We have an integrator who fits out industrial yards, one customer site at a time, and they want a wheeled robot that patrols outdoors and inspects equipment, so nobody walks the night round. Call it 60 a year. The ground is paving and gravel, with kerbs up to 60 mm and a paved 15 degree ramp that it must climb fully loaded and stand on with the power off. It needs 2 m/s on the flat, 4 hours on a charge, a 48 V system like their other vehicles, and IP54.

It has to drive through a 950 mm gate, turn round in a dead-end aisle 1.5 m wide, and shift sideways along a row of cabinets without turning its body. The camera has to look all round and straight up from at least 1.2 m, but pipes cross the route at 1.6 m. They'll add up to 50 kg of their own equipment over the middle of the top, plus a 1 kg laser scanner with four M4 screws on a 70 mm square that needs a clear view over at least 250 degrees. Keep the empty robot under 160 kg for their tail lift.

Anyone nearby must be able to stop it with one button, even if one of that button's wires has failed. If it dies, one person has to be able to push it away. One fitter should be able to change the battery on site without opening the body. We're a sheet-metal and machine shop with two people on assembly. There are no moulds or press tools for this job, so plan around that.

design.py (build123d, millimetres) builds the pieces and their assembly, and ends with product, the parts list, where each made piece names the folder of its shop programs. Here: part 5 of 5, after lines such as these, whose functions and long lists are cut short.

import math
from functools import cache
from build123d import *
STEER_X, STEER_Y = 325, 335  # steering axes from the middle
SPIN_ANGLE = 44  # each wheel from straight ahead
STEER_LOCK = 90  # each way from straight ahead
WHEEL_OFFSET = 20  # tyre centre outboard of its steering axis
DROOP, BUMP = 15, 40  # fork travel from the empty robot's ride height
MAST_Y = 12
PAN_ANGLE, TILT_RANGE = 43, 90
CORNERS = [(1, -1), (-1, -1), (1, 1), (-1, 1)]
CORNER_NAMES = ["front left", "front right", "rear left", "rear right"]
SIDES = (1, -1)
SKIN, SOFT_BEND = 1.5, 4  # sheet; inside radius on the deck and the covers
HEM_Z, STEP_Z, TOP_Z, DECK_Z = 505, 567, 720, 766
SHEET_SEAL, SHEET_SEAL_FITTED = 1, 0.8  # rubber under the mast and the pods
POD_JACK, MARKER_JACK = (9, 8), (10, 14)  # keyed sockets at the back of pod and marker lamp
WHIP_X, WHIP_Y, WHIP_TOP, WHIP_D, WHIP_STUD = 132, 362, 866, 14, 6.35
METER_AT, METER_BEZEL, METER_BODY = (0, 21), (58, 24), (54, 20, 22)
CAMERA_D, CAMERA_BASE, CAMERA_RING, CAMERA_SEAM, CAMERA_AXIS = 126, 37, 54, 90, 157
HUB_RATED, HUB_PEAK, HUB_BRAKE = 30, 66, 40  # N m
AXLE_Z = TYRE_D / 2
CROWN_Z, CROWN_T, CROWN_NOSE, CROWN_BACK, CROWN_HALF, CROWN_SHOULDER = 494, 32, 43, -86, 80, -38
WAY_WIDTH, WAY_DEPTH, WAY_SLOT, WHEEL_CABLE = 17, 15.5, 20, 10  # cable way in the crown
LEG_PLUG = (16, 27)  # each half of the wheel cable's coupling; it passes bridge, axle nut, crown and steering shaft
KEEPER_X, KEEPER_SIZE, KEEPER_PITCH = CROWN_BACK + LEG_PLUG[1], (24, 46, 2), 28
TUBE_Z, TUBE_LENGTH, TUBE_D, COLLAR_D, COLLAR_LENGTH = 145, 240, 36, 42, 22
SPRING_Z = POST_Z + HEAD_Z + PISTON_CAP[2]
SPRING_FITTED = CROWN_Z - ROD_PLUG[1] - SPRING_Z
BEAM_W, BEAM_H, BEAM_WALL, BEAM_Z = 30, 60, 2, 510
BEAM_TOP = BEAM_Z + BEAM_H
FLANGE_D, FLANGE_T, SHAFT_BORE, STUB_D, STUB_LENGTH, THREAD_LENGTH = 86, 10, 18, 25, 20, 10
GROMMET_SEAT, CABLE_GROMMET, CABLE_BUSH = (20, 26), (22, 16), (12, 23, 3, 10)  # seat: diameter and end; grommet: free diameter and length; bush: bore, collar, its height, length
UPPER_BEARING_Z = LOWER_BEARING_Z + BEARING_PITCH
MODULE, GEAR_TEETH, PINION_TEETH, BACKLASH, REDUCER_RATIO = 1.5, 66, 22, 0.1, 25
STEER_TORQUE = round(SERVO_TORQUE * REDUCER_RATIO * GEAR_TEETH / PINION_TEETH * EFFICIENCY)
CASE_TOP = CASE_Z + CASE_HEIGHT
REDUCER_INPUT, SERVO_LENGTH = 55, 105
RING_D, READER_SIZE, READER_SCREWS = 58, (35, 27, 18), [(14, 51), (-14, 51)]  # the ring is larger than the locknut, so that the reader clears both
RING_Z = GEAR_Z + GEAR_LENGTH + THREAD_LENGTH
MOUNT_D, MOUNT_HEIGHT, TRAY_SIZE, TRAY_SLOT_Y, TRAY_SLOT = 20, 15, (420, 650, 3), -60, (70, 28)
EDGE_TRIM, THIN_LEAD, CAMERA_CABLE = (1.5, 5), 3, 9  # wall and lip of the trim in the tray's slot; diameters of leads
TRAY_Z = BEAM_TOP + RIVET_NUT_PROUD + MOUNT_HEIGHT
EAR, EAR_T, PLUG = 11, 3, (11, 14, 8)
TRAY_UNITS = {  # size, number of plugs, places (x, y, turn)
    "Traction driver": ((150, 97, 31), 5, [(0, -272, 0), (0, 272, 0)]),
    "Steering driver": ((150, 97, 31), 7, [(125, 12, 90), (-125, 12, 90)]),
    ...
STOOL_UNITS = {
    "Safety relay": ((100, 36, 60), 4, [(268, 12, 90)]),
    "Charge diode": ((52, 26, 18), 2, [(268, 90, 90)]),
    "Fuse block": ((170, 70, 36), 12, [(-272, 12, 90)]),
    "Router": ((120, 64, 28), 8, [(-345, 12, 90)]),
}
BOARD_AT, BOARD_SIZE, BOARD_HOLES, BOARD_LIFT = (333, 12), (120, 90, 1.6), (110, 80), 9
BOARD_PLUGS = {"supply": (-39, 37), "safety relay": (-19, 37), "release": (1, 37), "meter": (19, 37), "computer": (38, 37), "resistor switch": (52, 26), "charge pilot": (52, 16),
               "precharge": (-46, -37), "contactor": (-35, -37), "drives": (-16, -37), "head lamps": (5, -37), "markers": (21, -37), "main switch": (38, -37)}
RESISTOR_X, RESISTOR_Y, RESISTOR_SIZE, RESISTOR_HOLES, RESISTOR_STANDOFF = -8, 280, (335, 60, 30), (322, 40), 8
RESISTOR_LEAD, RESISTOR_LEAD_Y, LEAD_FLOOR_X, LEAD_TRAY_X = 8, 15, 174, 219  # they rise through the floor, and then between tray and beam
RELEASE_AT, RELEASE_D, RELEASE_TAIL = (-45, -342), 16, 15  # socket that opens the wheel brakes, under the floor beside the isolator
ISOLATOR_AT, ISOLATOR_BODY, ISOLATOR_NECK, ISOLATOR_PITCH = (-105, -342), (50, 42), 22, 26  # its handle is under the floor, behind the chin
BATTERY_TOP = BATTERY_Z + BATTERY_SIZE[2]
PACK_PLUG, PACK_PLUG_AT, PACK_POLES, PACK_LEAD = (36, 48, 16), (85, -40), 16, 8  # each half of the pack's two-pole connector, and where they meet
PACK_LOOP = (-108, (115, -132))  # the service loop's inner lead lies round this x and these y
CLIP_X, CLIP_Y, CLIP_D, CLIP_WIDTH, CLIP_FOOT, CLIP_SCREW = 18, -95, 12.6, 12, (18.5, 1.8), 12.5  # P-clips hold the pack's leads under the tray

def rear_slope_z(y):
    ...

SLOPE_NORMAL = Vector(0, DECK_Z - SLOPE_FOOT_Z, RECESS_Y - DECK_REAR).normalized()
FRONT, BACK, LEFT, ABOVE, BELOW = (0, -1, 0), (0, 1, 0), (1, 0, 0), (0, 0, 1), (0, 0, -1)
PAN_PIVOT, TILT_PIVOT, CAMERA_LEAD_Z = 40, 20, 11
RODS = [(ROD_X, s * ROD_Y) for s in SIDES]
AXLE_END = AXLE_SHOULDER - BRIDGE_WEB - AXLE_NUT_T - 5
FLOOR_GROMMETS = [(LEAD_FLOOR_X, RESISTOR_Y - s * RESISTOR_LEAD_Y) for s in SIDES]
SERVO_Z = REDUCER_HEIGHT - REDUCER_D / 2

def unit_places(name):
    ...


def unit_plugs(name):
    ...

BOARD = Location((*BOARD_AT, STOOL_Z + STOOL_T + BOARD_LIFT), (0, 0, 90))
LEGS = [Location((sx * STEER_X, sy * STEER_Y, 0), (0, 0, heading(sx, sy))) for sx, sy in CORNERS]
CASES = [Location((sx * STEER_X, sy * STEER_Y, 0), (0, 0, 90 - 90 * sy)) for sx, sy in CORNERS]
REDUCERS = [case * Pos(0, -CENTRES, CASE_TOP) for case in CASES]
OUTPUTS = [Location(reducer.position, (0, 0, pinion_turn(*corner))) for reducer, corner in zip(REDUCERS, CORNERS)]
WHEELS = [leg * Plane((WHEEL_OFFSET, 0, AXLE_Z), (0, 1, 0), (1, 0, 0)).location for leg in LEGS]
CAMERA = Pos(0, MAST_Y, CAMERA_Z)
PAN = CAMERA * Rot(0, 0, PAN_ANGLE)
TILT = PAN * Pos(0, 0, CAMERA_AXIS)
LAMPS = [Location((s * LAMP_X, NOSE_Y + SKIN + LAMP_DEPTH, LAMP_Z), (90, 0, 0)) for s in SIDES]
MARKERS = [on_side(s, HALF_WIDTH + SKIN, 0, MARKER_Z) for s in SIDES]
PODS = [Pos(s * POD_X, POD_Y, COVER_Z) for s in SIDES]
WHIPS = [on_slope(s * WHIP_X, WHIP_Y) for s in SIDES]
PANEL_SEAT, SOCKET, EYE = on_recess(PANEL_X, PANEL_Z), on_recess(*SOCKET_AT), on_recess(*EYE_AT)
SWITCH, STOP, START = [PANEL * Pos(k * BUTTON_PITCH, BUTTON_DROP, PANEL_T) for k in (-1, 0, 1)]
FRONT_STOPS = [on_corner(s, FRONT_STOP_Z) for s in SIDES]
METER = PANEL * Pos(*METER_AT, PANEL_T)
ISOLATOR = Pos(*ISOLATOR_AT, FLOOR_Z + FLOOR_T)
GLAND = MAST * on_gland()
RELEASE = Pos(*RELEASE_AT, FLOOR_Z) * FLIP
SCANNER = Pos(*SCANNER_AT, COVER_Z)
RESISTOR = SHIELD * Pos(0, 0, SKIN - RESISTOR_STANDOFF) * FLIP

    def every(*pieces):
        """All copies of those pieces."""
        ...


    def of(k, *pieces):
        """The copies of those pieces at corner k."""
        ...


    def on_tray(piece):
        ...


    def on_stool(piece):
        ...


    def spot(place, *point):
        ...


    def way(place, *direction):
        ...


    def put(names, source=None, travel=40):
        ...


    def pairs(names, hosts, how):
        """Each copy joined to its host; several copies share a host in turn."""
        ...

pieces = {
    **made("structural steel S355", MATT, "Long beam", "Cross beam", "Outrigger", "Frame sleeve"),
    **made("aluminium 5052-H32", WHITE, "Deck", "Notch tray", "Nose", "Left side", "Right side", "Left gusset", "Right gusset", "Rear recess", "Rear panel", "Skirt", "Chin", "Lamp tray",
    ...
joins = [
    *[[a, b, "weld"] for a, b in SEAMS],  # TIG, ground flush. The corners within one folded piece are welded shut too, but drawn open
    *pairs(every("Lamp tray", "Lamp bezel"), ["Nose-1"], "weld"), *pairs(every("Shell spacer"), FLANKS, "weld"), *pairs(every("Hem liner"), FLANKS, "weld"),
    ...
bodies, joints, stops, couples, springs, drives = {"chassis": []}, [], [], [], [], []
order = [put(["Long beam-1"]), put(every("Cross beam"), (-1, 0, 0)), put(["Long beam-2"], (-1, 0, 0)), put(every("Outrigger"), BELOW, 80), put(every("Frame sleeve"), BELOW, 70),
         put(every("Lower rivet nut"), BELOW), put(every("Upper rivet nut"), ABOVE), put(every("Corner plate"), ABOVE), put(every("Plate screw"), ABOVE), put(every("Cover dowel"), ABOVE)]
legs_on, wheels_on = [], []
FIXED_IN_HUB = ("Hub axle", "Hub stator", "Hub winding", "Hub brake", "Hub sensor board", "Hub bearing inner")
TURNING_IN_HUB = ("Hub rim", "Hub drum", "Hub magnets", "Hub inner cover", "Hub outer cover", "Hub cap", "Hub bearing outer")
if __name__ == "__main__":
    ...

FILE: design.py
    for k, (name, (sx, sy), leg) in enumerate(zip(CORNER_NAMES, CORNERS, LEGS)):
        steer, pinion, fork, wheel = [f"{name} {link}" for link in ("steer", "pinion", "fork", "wheel")]
        outboard, inboard, beam_name = way(leg, 1, 0, 0), way(leg, -1, 0, 0), f"Long beam-{SIDES.index(sx) + 1}"
        cups, cones, straight = of(k, "Taper cup"), of(k, "Taper cone"), -sx * sy * SPIN_ANGLE
        bodies[steer] = of(k, "Steering shaft", "V-ring", "Taper cone", "Gear key", "Steering gear", "Stop screw", "Locknut", "Encoder ring", "Ring screw", "Crown", "Crown dowel", "Crown screw",
                           "Pinch screw", "Cable grommet", "Cable bush", "Leg socket", "Motor plug", "Cable keeper", "Keeper screw", "Fork rod", "Rod plug")
        bodies[pinion] = of(k, "Reducer output", "Pinion key", "Steering pinion", "Pinion washer", "Pinion screw")
        bodies[fork] = of(k, "Axle bridge", "Fork tube", "Cross bolt", "Lower bush", "Bush spacer", "Upper bush", "Wiper", "Bump ring", "Fork spring", "Guide post", "Rebound ring",
                          "Rod seal", "Back-up ring", "Post washer", "Piston ring", "Piston cap", "Tie washer", "Tie bolt", "Axle washer", "Axle nut", *FIXED_IN_HUB)
        bodies[wheel] = of(k, "Tyre", "Inner tube", "Hub screw", "Inner hub screw", "Hub seal", *TURNING_IN_HUB)
        joints += [
            {"name": steer, "type": "hinge", "on": "chassis", "moves": steer, "at": spot(leg, 0, 0, UPPER_BEARING_Z), "axis": ABOVE, "range": [straight - STEER_LOCK, straight + STEER_LOCK]},
            {"name": pinion, "type": "hinge", "on": "chassis", "moves": pinion, "at": spot(REDUCERS[k], 0, 0, 0), "axis": ABOVE},
            {"name": fork, "type": "slide", "on": steer, "moves": fork, "at": spot(leg, *RODS[0], TUBE_Z + TUBE_LENGTH), "axis": ABOVE, "range": [-DROOP, BUMP]},
            {"name": wheel, "type": "hinge", "on": fork, "moves": wheel, "at": spot(WHEELS[k], 0, 0, 0), "axis": outboard},
        ]
        stops += [{"joint": fork, "at": end, "between": [of(k, "Fork rod")[0], of(k, ring)[0]]} for end, ring in ((BUMP, "Bump ring"), (-DROOP, "Rebound ring"))]
        couples += [{"follows": pinion, "drive": steer, "ratio": -GEAR_TEETH / PINION_TEETH, "between": of(k, "Steering pinion", "Steering gear")}]
        springs += [{"copy": copy, "from": [fork, spot(leg, *rod, SPRING_Z)], "to": [steer, spot(leg, *rod, SPRING_Z + SPRING_FITTED)]} for copy, rod in zip(of(k, "Fork spring"), RODS)]
        drives += [{"joint": steer, "by": of(k, "Steering reducer", "Reducer output"), "rated": STEER_TORQUE, "peak": 2 * STEER_TORQUE, "speed": 180},
                   {"joint": wheel, "by": of(k, "Hub stator", "Hub magnets"), "rated": HUB_RATED, "peak": HUB_PEAK, "speed": 720, "brake": True}]
        joins += [[*of(k, "Outrigger"), beam_name, "weld"], *pairs(of(k, "Frame sleeve"), [beam_name, beam_name, *of(k, "Outrigger")], "weld"),
                  *pairs(cups + of(k, "Steering seal"), of(k, "Bearing housing"), "press"), [cones[0], *of(k, "Steering shaft"), "press"],
                  *pairs(of(k, "Cover dowel"), of(k, "Corner plate"), "press"), [*of(k, "Crown dowel", "Steering shaft"), "press"], *pairs(of(k, "Fork rod"), of(k, "Crown"), "clamp"),
                  *[join for ring in ("Lower bush", "Upper bush", "Rod seal", "Wiper", "Bump ring") for join in pairs(of(k, ring), of(k, "Fork tube"), "press")],
                  *[join for ring in ("Rebound ring", "Piston cap") for join in pairs(of(k, ring), of(k, "Guide post"), "press")], [*of(k, "Hub seal", "Hub inner cover"), "press"],
                  [*of(k, "Tyre", "Hub rim"), "press"],  # its air presses the beads on the rim
                  *pairs(of(k, "Cable grommet", "Cable bush", "V-ring"), of(k, "Steering shaft"), "press"),
                  *pairs(of(k, "Leg socket", "Motor plug"), of(k, "Crown"), "clamp")]  # the keeper's screws squeeze their rubber bodies into the cable way
        order += [
            {"group": f"{name} spindle", "steps": [put(of(k, "Bearing housing")), put([cups[0], cones[0]], BELOW), put(of(k, "Steering seal"), BELOW), put(of(k, "Steering shaft"), BELOW, 170),
                                                   put(of(k, "Crown dowel"), BELOW), put([cups[1], cones[1]], ABOVE, 90)]},
            put([f"@{name} spindle"], BELOW, 170), put(of(k, "Housing screw"), ABOVE), put(of(k, "Gear key"), outboard), put(of(k, "Steering gear"), ABOVE, 70),
            put(of(k, "Stop screw"), ABOVE), put(of(k, "Locknut"), ABOVE),
            {"group": f"{name} drive", "steps": [put(of(k, "Gear cover")), put(of(k, "Steering reducer", "Steering servo", "Reducer output"), ABOVE), put(of(k, "Reducer screw"), BELOW, 60),
                                                 put(of(k, "Pinion key"), way(OUTPUTS[k], 1, 0, 0), 8), put(of(k, "Steering pinion"), BELOW), put(of(k, "Pinion washer"), BELOW), put(of(k, "Pinion screw"), BELOW)]},
            put([f"@{name} drive"], ABOVE, 90), put(of(k, "Cover screw"), ABOVE, 60), put(of(k, "Encoder ring", "Encoder reader"), ABOVE), put(of(k, "Ring screw"), outboard, 20), put(of(k, "Reader screw"), ABOVE),
        ]
        posts = [[f"{name} damper {n + 1}", *copy] for n, copy in enumerate(zip(of(k, "Guide post"), of(k, "Piston ring"), of(k, "Piston cap"), of(k, "Rebound ring")))]
        legs_on += [  # the leg cable goes through the shaft with its slit grommet and bush round it, and its socket through the crown's slot
            put(of(k, "Cable grommet", "V-ring"), BELOW), put(of(k, "Cable bush"), ABOVE),
            {"group": f"{name} leg", "steps": [
                put(of(k, "Axle bridge")), put(of(k, "Fork tube"), ABOVE, 100),
                *[put(of(k, piece), ABOVE, 250) for piece in ("Post washer", "Bump ring", "Lower bush", "Bush spacer", "Upper bush", "Rod seal", "Back-up ring", "Wiper", "Fork rod")],
                *[step for damper, post, valve, cap, ring in posts
                  for step in ({"group": damper, "steps": [put([post]), put([valve], ABOVE), put([cap], ABOVE), put([ring], BELOW, 140)]}, put([f"@{damper}"], ABOVE, 320))],
                put(of(k, "Tie washer"), BELOW), put(of(k, "Tie bolt"), BELOW, 60), put(of(k, "Cross bolt"), inboard), put(of(k, "Fork spring"), ABOVE, 180),
                put(of(k, "Crown"), ABOVE), put(of(k, "Rod plug"), ABOVE), put(of(k, "Pinch screw"), inboard, 50)]},
            put([f"@{name} leg"], BELOW), put(of(k, "Crown screw"), BELOW, 50),
        ]
        wheels_on += [  # the motor comes with its seal and screws in, and the tyre is levered over the rim
            {"group": f"{name} wheel", "steps": [put(of(k, *FIXED_IN_HUB, *TURNING_IN_HUB)), put(of(k, "Hub seal"), inboard, 90), put(of(k, "Hub screw"), outboard),
                                                 put(of(k, "Inner hub screw"), inboard), put(of(k, "Tyre", "Inner tube"), outboard, 110)]},
            put([f"@{name} wheel"], outboard, 70), put(of(k, "Axle washer"), inboard), put(of(k, "Axle nut"), inboard),  # a slotted socket passes the motor's lead
            put(of(k, "Leg socket"), BELOW), put(of(k, "Motor plug"), inboard), put(of(k, "Cable keeper"), BELOW), put(of(k, "Keeper screw"), BELOW),
        ]

    RIGHT, SLOPE_OUT, SLOPE_IN = (-1, 0, 0), tuple(SLOPE_NORMAL), tuple(-SLOPE_NORMAL)

    def on_flanks(pieces, inward=False, travel=40):
        """Steps for copies of which the first half goes on the left flank and the second on the right."""
        names = every(pieces)
        half = len(names) // 2
        return [put(names[:half], RIGHT if inward else LEFT, travel), put(names[half:], LEFT if inward else RIGHT, travel)]

    # Clinch nuts and standoffs go into the flat blanks, before folding, welding and coating; they are listed with their assemblies
    order += [
        {"group": "floor", "steps": [
            put(["Floor-1"]), *on_flanks("Floor nut", True), put(every("Flange nut", "Shield standoff", "Splash ring", "Isolator"), ABOVE),
            put(every("Isolator nut", "Release socket", "Wear ring", "Floor grommet", "Switch grommet"), BELOW), put(["Release nut-1"], ABOVE), put(["Hem seal-1"], BELOW, 80),
            {"group": "resistor", "steps": [put(["Heat shield-1"]), put(every("Resistor standoff"), ABOVE), put(["Brake resistor-1"], BELOW), put(every("Resistor screw"), BELOW)]},
            put(["@resistor"], BELOW), put(["Resistor guard-1"], BELOW, 60), put(every("Guard screw"), BELOW, 60)]},
        put(["@floor"], BELOW, 90), put(every("Floor screw", "Tow screw"), BELOW), *legs_on, *wheels_on, put(every("Tray mount"), ABOVE),
        {"group": "electrics", "steps": [put(["Tray-1"]), put(on_tray("Unit nut"), BELOW), put(every("Clip nut", "Edge trim"), ABOVE), put(every(*TRAY_UNITS), ABOVE), put(on_tray("Unit screw"), ABOVE, 70),
                                         put(every("Lead clip"), BELOW), put(every("Clip screw"), BELOW)]},
        put(["@electrics"], ABOVE, 150), put(every("Tray screw"), ABOVE),
        {"group": "stool", "steps": [put(["Mast stool-1"]), put(every("Stool nut", "Board post") + on_stool("Unit nut"), BELOW), put(every(*STOOL_UNITS, "Control board"), ABOVE),
                                     put(on_stool("Unit screw") + every("Board screw"), ABOVE, 70)]},
        put(["@stool"], ABOVE, 170), put(every("Stool screw"), ABOVE),
        {"group": "shell", "steps": [
            put(["Deck-1"]), put(["Shelf doubler-1"], SLOPE_IN), put(["Notch tray-1"], FRONT), put(["Left side-1"], LEFT), put(["Right side-1"], RIGHT), put(["Left gusset-1", "Right gusset-1"], BACK), put(["Rear recess-1"], BACK),
            put(["Rear panel-1"], BACK), put(["Nose-1"], FRONT), put(["Skirt-1"], BELOW), put(["Chin-1"], FRONT), put(every("Lamp tray"), BACK), put(every("Lamp bezel"), FRONT),
            *on_flanks("Skirt spacer", True), *on_flanks("Shell spacer", True), *on_flanks("Hem liner", True),
            put(every("Pod standoff", "Hatch standoff", "Block nut", "Bracket nut"), BELOW), put(every("Pod grommet", "Mast grommet"), ABOVE),
            put(every("Panel nut", "Socket nut"), FRONT), *on_flanks("Marker nut", True),
            put(every("Head lamp", "Head lamp lens"), FRONT, 60), put(every("Lamp nut"), BACK),
            *[step for n, seat in enumerate(FRONT_STOPS, 2)
              for step in (put([f"Stop button-{n}", f"Stop head-{n}"], way(seat, 0, 0, 1), 50), put([f"Stop nut-{n}"], way(seat, 0, 0, -1), 50))],
            put(every("Whip antenna"), SLOPE_OUT), put(every("Whip nut"), SLOPE_IN, 20),
            {"group": "tail", "steps": [put(["Shelf foot-1"]), put(every("Shelf nut"), SLOPE_OUT), put(["Tail shelf-1"], SLOPE_OUT)]}, put(["@tail"], SLOPE_OUT), put(every("Shelf screw"), SLOPE_IN),
            put(["Charging socket-1", "Rear camera-1"], BACK), put(every("Socket screw"), BACK), put(["Rear camera nut-1"], FRONT)]},
        put(["@shell"], ABOVE, 300), *[step for piece in ("Front shell washer", "Rear shell washer", "Front shell screw", "Rear shell screw") for step in on_flanks(piece)],
        {"group": "panel", "steps": [put(["Control panel-1"]), put(["Stop button-1", "Stop head-1", *every("Meter", "Start button", "Main switch")], BACK, 50), put(["Stop nut-1", *every("Button nut")], FRONT, 50)]},
        put(["Panel gasket-1"], BACK), put(every("Panel washer"), BACK), put(["@panel"], BACK, 60), put(every("Panel screw"), BACK),
        put(["Nose block-1", "Lidar bracket-1"], ABOVE, 120), put(every("Block screw", "Bracket screw"), ABOVE), put(["Mast gasket-1"], ABOVE),
        {"group": "mast", "steps": [put(["Mast foot-1"]), put(["Mast front-1"], ABOVE), put(["Mast rear-1"], BACK), put(["Mast cap-1"], ABOVE), put(["Gland-1"], way(GLAND, 0, 0, 1)),
                                    put(["Gland nut-1"], way(GLAND, 0, 0, -1), 20), put(every("Camera post"), ABOVE)]},
        put(["@mast"], ABOVE), put(every("Mast screw"), ABOVE),
        {"group": "camera", "steps": [put(every("Camera base", "Camera yoke", "Camera ball", "Lens window", "Lamp window")), put(["Camera plate-1"], BELOW), put(every("Camera screw"), BELOW)]},
        put(["@camera"], ABOVE), put(every("Post screw"), ABOVE),
        # The leads of shell, panel and mast are now plugged in through the middle hatches. Those of pods and markers are drawn out by their slack and plugged outside.
        # The scanner socket's lead has 200 mm of slack too, and goes into the router before the right cover is closed
        put(every("Hatch gasket"), ABOVE), put(["Left cover-1"], ABOVE, 90),
        {"group": "right cover", "steps": [put(["Right cover-1"]), put(["Scanner socket-1"], ABOVE), put(["Scanner nut-1"], BELOW)]}, put(["@right cover"], ABOVE, 90), put(every("Pod gasket"), ABOVE), put(every("Satellite pod"), ABOVE), put(every("Pod screw", "Hatch screw"), ABOVE),
        *on_flanks("Marker grommet"), *[put([lamp, lens], side) for lamp, lens, side in zip(every("Marker lamp"), every("Marker lens"), (LEFT, RIGHT))], *on_flanks("Marker screw"),
        # The pack goes in last and comes out first. It is plugged while its box stands on the ground under the robot; the service loop is laid on it as the box is jacked up
        {"group": "battery box", "steps": [put(["Belly box-1"]), put(every("Strap nut", "Drain valve"), BELOW), put(every("Battery pad", "Battery stop", "Belly gasket"), ABOVE, 130),
                                           put(every("Belly washer"), ABOVE), put(every("Battery", "Pack plug"), ABOVE, 130), put(every("Battery strap"), ABOVE, 170), put(every("Strap screw"), ABOVE, 170)]},
        put(["@battery box"], BELOW, 170), put(every("Belly screw", "Flange screw"), BELOW),
    ]
    bodies.update({"pan": ["Camera yoke-1"], "tilt": every("Camera ball", "Lens window", "Lamp window")})
    # The camera's motors, gears and slip ring are inside its three bought parts
    joints += [{"name": "pan", "type": "hinge", "on": "chassis", "moves": "pan", "at": spot(PAN, 0, 0, CAMERA_BASE), "axis": ABOVE},
               {"name": "tilt", "type": "hinge", "on": "pan", "moves": "tilt", "at": spot(TILT, 0, 0, 0), "axis": way(TILT, -1, 0, 0), "range": [-TILT_RANGE, TILT_RANGE]}]
    drives += [{"joint": "pan", "by": ["Camera base-1", "Camera yoke-1"], "rated": 1.5, "peak": 2, "speed": 85},
               {"joint": "tilt", "by": ["Camera yoke-1", "Camera ball-1"], "rated": 0.8, "peak": 1, "speed": 85}]

    # Supply rails
    #   48 V steady: battery (30 Ah, 80 A, with its own fuse) - plug - service loop - 80 A fuse - isolator - fuse block; it feeds the two converters (10 A fuses) and the precharge (3 A fuse).
    #     It takes the charging socket (10 A, 15 A fuse) through the charge diode, so that the socket's contacts are dead. The loop's sleeved leads are 620 long or more; the box on the ground needs 500.
    #   48 V switched: isolator - contactor - fuse block; 16 mm2 leads. It feeds two traction drivers (2 x 40 A peak in the phases, 6 mm2, 40 A fuses), two steering drivers
    #     (2 x 12 A peak in the phases, 2.5 mm2, 20 A fuses) and the brake chopper (6 mm2, 40 A fuse). Each of these leads has a plus and a minus core.
    #     Each driver limits what it draws from the bus: 2 x 27 A for traction, 2 x 9 A for steering and 4 A for the converters make 76 A. Peak torque is for starting; rated torque holds to full speed.
    #     To start, the precharge relay fills the drivers' 4 mF through 47 ohm in 0.6 s; the contactor closes when they report 95 %, and the relay opens. Both are open when the robot is stopped or off.
    #   24 V, 10 A: control board, and from it the permit chain (0.1 A), the drivers' logic and encoders (0.4 A), head lamps (0.8 A) and markers (0.1 A).
    #   24 V safe, by two of the safety relay's contacts and the board's switches: the contactor coil (0.2 A) and the precharge relay on one, the four hub brakes (2 A) on the other.
    #   12 V, 10 A: computer, and from it the inertial unit and the router, which feeds pan-tilt camera, rear camera and the scanner's socket.
    # Hub motor, its encoder and brake: the traction driver of its axle, by the motor's lead, the coupling in the crown and the 10 mm leg cable through the steering shaft.
    #   Their cores: three phases, 5 V and 0 V, three Hall signals, the encoder's A and B, and the brake's plus and minus.
    #   The leg cable is torsion-rated (180 degrees a metre either way), and hangs free without a tie for 600 mm from its grommet to the driver: the steering twists it 150 degrees a metre.
    # Steering servo and its encoder (8 mm cable) and the ring encoder (4 mm): the steering driver of its side.
    # Pan and tilt motors: drivers inside the camera, by the 9 mm cable down the mast. Satellite pods and whips: the router, by 3 mm coaxial leads.
    # One lead with the CAN pair, the logic supply, the brake supply and both channels of safe torque off runs from the board through all four drivers.
    # Each of the three stop buttons has two contacts. Each of the safety relay's two channels runs through one contact of every button in series; their leads are joined at the relay's plug.
    #   Any button drops 24 V safe and both channels of safe torque off, so the drives are cut twice and the brakes close
    #   while the logic stays on. The start button resets it, but only if the contactor's mirror contact shows that it has opened.
    # The safety relay's own supply is the permit chain: the resistor's thermal switch and the break contacts of the board's pilot relay and release relay, in series.
    #   Any of them drops it as the stop button does, without the controller, which only reads which one it was; the start button is then needed again.
    #   The plugs of the charger and of the release pendant each bridge two pilot contacts, which pulls the pilot relay: with either of them in, the robot cannot start.
    #   The pendant opens the brakes for pushing only while its button is held, from the robot's own 24 V or any 24 V pack of 2 A. It does so through the release relay,
    #   whose contacts are force-guided: the one that completes the brakes' circuit cannot be shut unless the one in the chain is open.
    # The main switch turns both converters on and off, by the board. The meter goes to the board. The computer and the last driver terminate the CAN bus.
    # All leads of shell and panel lie above the chassis' harness, and end under the middle hatches with 200 mm of slack; so does the mast's. Unplugged there, they come off with the shell.
    # Inside the body the leads are laced into looms and tied to tray, stool and shell; they are drawn singly and without their ties
    def plug(name, n, copy=0):
        return Vector(spot(unit_places(name)[copy], *unit_plugs(name)[n])) + (0, 0, PLUG[2])

    def on_board(name):
        return Vector(spot(BOARD, *BOARD_PLUGS[name], BOARD_SIZE[2]))

    def route(d, *corners, body="chassis"):
        """Points along straight runs that are joined by bends of 3.4 diameters."""
        corners = [Vector(c) for c in corners]
        runs = [(b - a).normalized() for a, b in zip(corners, corners[1:])]
        points = [(corners[0], runs[0])]
        for corner, before, after in zip(corners[1:], runs, runs[1:]):
            lead = 3.4 * d * math.tan(math.radians(before.get_angle(after)) / 2)
            points += [(corner - before * lead, before), (corner + after * lead, after)]
        return [[body, [round(v, 2) for v in p], [round(v, 4) for v in t]] for p, t in points + [(corners[-1], runs[-1])]]

    def lead(d, level, start, end, *over, colour="black", via=()):
        """A lead that runs at that level over the given points, and drops into the plug at its end. start is a plug, or the corners that lead up to the level."""
        first = start if isinstance(start, list) else [start]
        rise = [(*tuple(first[-1])[:2], level)] if abs(tuple(first[-1])[2] - level) > 0.01 else []
        corners = [*first, *rise, *[(*p, level) for p in over], (end.X, end.Y, level), end]
        return {"d": d, "finish": f"{colour} rubber", "through": [*via, *route(d, *corners)]}

    def behind(place, depth, run):
        """A lead's start at the back of a panel unit."""
        return [spot(place, 0, 0, -depth), spot(place, 0, 0, -depth - run)]

    def to_fuses(d, level, start, n, *over, colour="orange"):
        """A lead through the stool's right window to a way of the fuse block."""
        end = plug("Fuse block", n)
        return lead(d, level, start, end, *over, (-WINDOW_X, end.Y), colour=colour)

    def from_tail(d, lane, start, end, *over, colour="black"):
        """A lead from the tail, in that lane of the shell's loom past the rear steering drive."""
        x = math.copysign(LOOM_X + LANE * lane, end.X)
        return lead(d, TOP, start, end, *over, (x, LOOM_Y + LANE * lane), (x, LOOM_TURN + (end.Y > LOOM_TURN - 4 * d) * 4 * d), colour=colour)

    def service_loop(outer):
        """The corners of a pack lead: from the plug round the pack's top, through its clip and to the tray's slot."""
        (x, (rear, front)), gap, side = PACK_LOOP, outer * PACK_POLES, 2 * outer - 1
        start, low, high = PACK_PLUG_AT[0] + side * PACK_POLES / 2, BATTERY_TOP + PACK_PLUG[2] / 2, TRAY_Z - CLIP_D / 2
        return [(start, PACK_PLUG_AT[1] + PACK_PLUG[1], low), (start, rear + gap, low), (x - gap, rear + gap, low), (x - gap, front - gap, low),
                (side * CLIP_X, front - gap, high), (side * CLIP_X, TRAY_SLOT_Y + PACK_LEAD + EDGE_TRIM[0], high)]

    def from_resistor(n):
        """The corners of its power lead or its switch's: out of the guard, through the floor and round the tray's edge."""
        (x, y), z = FLOOR_GROMMETS[n], RESISTOR.position.Z - RESISTOR_SIZE[2] / 2 - EAR_T
        return [(RESISTOR_X + RESISTOR_SIZE[0] / 2 - EAR - 2, y, z), (x, y, z), (x, y, BEAM_Z + 15), (LEAD_TRAY_X, y, BEAM_TOP)]

    LOW, MIDDLE, HIGH, TOP = 668, 682, 694, 711  # levels of the harness; the last is the shell's
    WINDOW_X, LOOM_X, LOOM_Y, LOOM_TURN, LANE = 150, 250, 170, 95, 6  # where the leads turn into the stool's windows, and where the shell's run
    isolator_in, isolator_out = [Vector(spot(ISOLATOR, s * ISOLATOR_PITCH / 2, 0, ISOLATOR_BODY[1] + PLUG[2])) for s in SIDES[::-1]]
    cables = [
        lead(PACK_LEAD, LOW, service_loop(False), plug("Main fuse", 1), colour="red"), to_fuses(PACK_LEAD, MIDDLE, service_loop(True), 3, colour="black"),
        lead(8, LOW, plug("Main fuse", 0), isolator_in, (-160, -215), colour="red"), lead(8, MIDDLE + 2, isolator_out, plug("Contactor", 0), colour="red"),
        to_fuses(8, HIGH, plug("Contactor", 4), 1, (-68, -90), colour="red"), to_fuses(8, MIDDLE, isolator_out, 0, (-92, -120), colour="red"),
        to_fuses(3, LOW - 12, plug("Precharge relay", 0), 2, (-30, -90), colour="red"),
        lead(3, LOW - 20, plug("Precharge relay", 2), plug("Precharge resistor", 1), (40, -150), colour="red"), lead(3, MIDDLE, plug("Precharge resistor", 0), plug("Contactor", 3), colour="red"),
        to_fuses(9, LOW, plug("Traction driver", 2), 4, (0, -100)), to_fuses(9, HIGH, plug("Traction driver", 2, 1), 8, (0, 110)),
        lead(7, LOW - 10, plug("Steering driver", 3, 1), plug("Fuse block", 5), colour="orange"), to_fuses(7, MIDDLE, plug("Steering driver", 3), 6),
        to_fuses(9, LOW + 4, plug("Brake chopper", 0), 7, (-20, 60)), to_fuses(6, HIGH + 6, plug("Converter 24V", 0), 9, (-40, 90)), to_fuses(6, LOW, plug("Converter 12V", 2), 10, (-105, 110)),
        lead(RESISTOR_LEAD, LOW, from_resistor(0), plug("Brake chopper", 1), colour="orange"),
        lead(THIN_LEAD, LOW - 24, from_resistor(1), on_board("resistor switch"), (LEAD_TRAY_X + 15, 270), (LEAD_TRAY_X + 15, 130), colour="yellow"),
        lead(5, LOW, plug("Converter 24V", 2), on_board("supply"), (135, 100), (160, -26), colour="red"), lead(3, LOW - 20, plug("Converter 24V", 1), plug("Converter 12V", 1), (110, 315), (-110, 315)),
        lead(5, LOW, plug("Converter 12V", 0), plug("Computer", 0), colour="red"),
        lead(4, MIDDLE, on_board("contactor"), plug("Contactor", 1), (WINDOW_X, -50)), lead(3, LOW - 12, on_board("precharge"), plug("Precharge relay", 1), (300, -60), (WINDOW_X, -60)),
        lead(3, HIGH, plug("Safety relay", 0), plug("Contactor", 2), (WINDOW_X, -40)), lead(5, LOW, plug("Safety relay", 1), on_board("safety relay"), (262, -50), (305, -50), colour="yellow"),
        lead(4, LOW - 10, behind(RELEASE, RELEASE_TAIL, 20), on_board("release"), (WINDOW_X, -70), (215, -70), (235, 13), colour="yellow"),
        lead(4, LOW, on_board("computer"), plug("Computer", 3), (WINDOW_X, 75), colour="grey"),
        lead(6, LOW - 12, on_board("drives"), plug("Steering driver", 4), (330, 68), (WINDOW_X + 30, 68), colour="violet"), lead(6, LOW - 12, plug("Steering driver", 2), plug("Traction driver", 3), (85, -40), colour="violet"),
        lead(6, LOW - 12, plug("Traction driver", 1), plug("Steering driver", 2, 1), (-30, -130), colour="violet"), lead(6, LOW - 12, plug("Steering driver", 4, 1), plug("Traction driver", 1, 1), (0, 90), colour="violet"),
        lead(6, HIGH, plug("Computer", 1), plug("Router", 1), (-WINDOW_X, 90), (-310, 90), colour="blue"), lead(4, LOW, plug("Computer", 2), plug("Inertial unit", 0), colour="grey"),
        from_tail(4, 0, behind(STOP, 34, 18), plug("Safety relay", 2), (-60, 220), colour="yellow"), from_tail(4, 1, behind(START, 32, 18), plug("Safety relay", 3), (-30, 230)),
        from_tail(4, 2, behind(METER, METER_BODY[2], 18), on_board("meter"), (-20, 240), colour="grey"), from_tail(4, 3, behind(SWITCH, 36, 18), on_board("main switch"), (0, 250)),
        from_tail(7, -1, behind(SOCKET, 20, 60), plug("Charge diode", 1), (20, 200), colour="orange"), to_fuses(7, HIGH - 6, plug("Charge diode", 0), 11, (WINDOW_X, 84)),
        from_tail(THIN_LEAD, 4, behind(SOCKET * Pos(0, 6), 20, 45), on_board("charge pilot"), (20, 265), colour="yellow"), from_tail(3, 1, behind(EYE, 22, 40), plug("Router", 2), (-20, 215)),
        lead(6, HIGH, [spot(SCANNER, 0, 0, -RELEASE_TAIL)], plug("Router", 7), colour="blue"),
        {"d": CAMERA_CABLE, "finish": "black rubber", "through": route(
            CAMERA_CABLE, spot(CAMERA, 0, CAMERA_D / 2 + 6, CAMERA_LEAD_Z), spot(CAMERA, 0, 135, CAMERA_LEAD_Z), spot(GLAND, 0, 0, 78), spot(GLAND, 0, 0, MAST_Y - GLAND.position.Y),
            (0, MAST_Y, TOP), (-LOOM_X, -70, TOP), (*tuple(plug("Router", 0))[:2], TOP), plug("Router", 0))},
    ]
    for n, s in enumerate(SIDES):
        across_the_front = lambda lane: [(x * (LOOM_X + LANE * lane), -LOOM_Y - LANE * lane) for x in (-1, 1)][s > 0:]
        marker_way = across_the_front(1) + [(LOOM_X + LANE, -LOOM_TURN / 2)] if s < 0 else [(LOOM_X - 4 * LANE, -LOOM_TURN), (LOOM_X + 5 * LANE, -LOOM_TURN)]
        whip_foot = spot(WHIPS[n], 0, 0, -9 - (rear_slope_z(WHIP_Y) - HIGH - 9 * SLOPE_NORMAL.Z) / SLOPE_NORMAL.Z)
        cables += [lead(4, TOP, behind(LAMPS[n], 10 - SKIN, 85), on_board("head lamps"), *across_the_front(3), (LOOM_X + 3 * LANE, -LOOM_TURN)),
                   lead(4, TOP - 7, behind(FRONT_STOPS[n], 34, 18), plug("Safety relay", 2), (s * (LOOM_X + 5 * LANE), -320), *across_the_front(2), colour="yellow"),
                   lead(THIN_LEAD, TOP, behind(MARKERS[n], MARKER_JACK[1], 160), on_board("markers"), *marker_way),
                   from_tail(THIN_LEAD, 2 + n, [spot(PODS[n], 0, 0, SHEET_SEAL_FITTED - POD_JACK[1])], plug("Router", 3 + n), (s * 200, 290), (s * 160, 225)),
                   from_tail(THIN_LEAD, 4 + n, [spot(WHIPS[n], 0, 0, -9), whip_foot, (whip_foot[0], 325, HIGH), (whip_foot[0], 300, TOP)], plug("Router", 5 + n), (whip_foot[0], 240))]
    for k, (name, (sx, sy), leg) in enumerate(zip(CORNER_NAMES, CORNERS, LEGS)):
        bend, end, side, axle = -KEEPER_X - LEG_PLUG[1], WHEEL_OFFSET + AXLE_END, SIDES.index(sx), int(sy > 0)
        level = CROWN_Z - CROWN_T + WAY_DEPTH - LEG_PLUG[0] / 2
        motor_lead, leg_cable = [[[f"{name} {link}", spot(leg, *p), way(leg, *t)] for link, p, t in points] for points in (
            [("fork", (end, 0, AXLE_Z), (-1, 0, 0)), ("fork", (end - 44, 0, AXLE_Z + 28), (-0.4, 0, 1)), ("steer", (end - 56, 0, AXLE_Z + 135), (0, 0, 1)),
             ("steer", (CROWN_BACK - 50, 0, level - 30), (0.4, 0, 1)), ("steer", (CROWN_BACK, 0, level), (1, 0, 0))],
            [("steer", (-bend, 0, level), (1, 0, 0)), ("steer", (0, 0, level + bend), (0, 0, 1)), ("steer", (0, 0, CROWN_Z + GROMMET_SEAT[1]), (0, 0, 1))])]
        cables += [{"d": WHEEL_CABLE, "finish": "black rubber", "through": motor_lead},
                   lead(WHEEL_CABLE, HIGH, [spot(leg, 0, 0, RING_Z + STUB_LENGTH)], plug("Traction driver", 4 * (sx > 0), axle), (sx * 245, sy * STEER_Y), (sx * 205, sy * 195), (sx * 95, sy * 195), via=leg_cable),
                   lead(8, CASE_TOP + SERVO_Z, [spot(REDUCERS[k], 0, -REDUCER_INPUT - SERVO_LENGTH - 10, SERVO_Z)], plug("Steering driver", 1 + 4 * axle, side), (sx * STEER_X, MAST_Y + sy * 45), colour="orange"),
                   lead(4, LOW, [spot(CASES[k], 0, RING_D / 2 + 14, CASE_TOP + READER_SIZE[2])], plug("Steering driver", 6 * axle, side), (sx * 270, sy * 360), (sx * 270, MAST_Y + sy * 80), colour="green")]

    PATROL = 900
    PATROL_TURN = math.degrees(PATROL / AXLE_Z)

    def steered(angle):
        """All wheels at that angle from straight ahead."""
        return {f"{name} steer": angle - sx * sy * SPIN_ANGLE for name, (sx, sy) in zip(CORNER_NAMES, CORNERS)}

    product = {
        "name": "Four-wheel-steered patrol robot",
        "yearly": 60,
        "pieces": pieces, "bodies": bodies, "joins": joins, "joints": joints, "stops": stops, "couples": couples, "springs": springs, "drives": drives, "cables": cables, "order": order,
        "tools": [{"on": "Deck-1", "at": [0, MAST_Y, DECK_Z], "payload_kg": 50}],  # the payload is spread over the deck above the stool
        "carries": [{"on": ["Mast foot-1"], "newtons": 490}],
        "rolls": {"along": way(LEGS[0], 0, -1, 0), "wheels": [[f"{CORNER_NAMES[k]} wheel", f"Tyre-{k + 1}"] for k in (0, 3)]},
        "show": [{"move": {**steered(-SPIN_ANGLE), "pan": -PAN_ANGLE - SPIN_ANGLE}, "seconds": 1},
                 {"move": {"roll": PATROL, "front right wheel": -PATROL_TURN, "rear left wheel": PATROL_TURN, "pan": 40, "tilt": 30}, "seconds": 2.5},
                 {"move": {**steered(STEER_LOCK), "pan": 120, "tilt": -30}, "seconds": 1.5},
                 {"move": {**steered(0), "pan": -PAN_ANGLE, "tilt": 0}, "seconds": 1}],
        "spec": {"grams": 125000, "volts": 48, "ip": 54, "run_hours": 4, "hot": {"Brake resistor-1": 150}},
    }
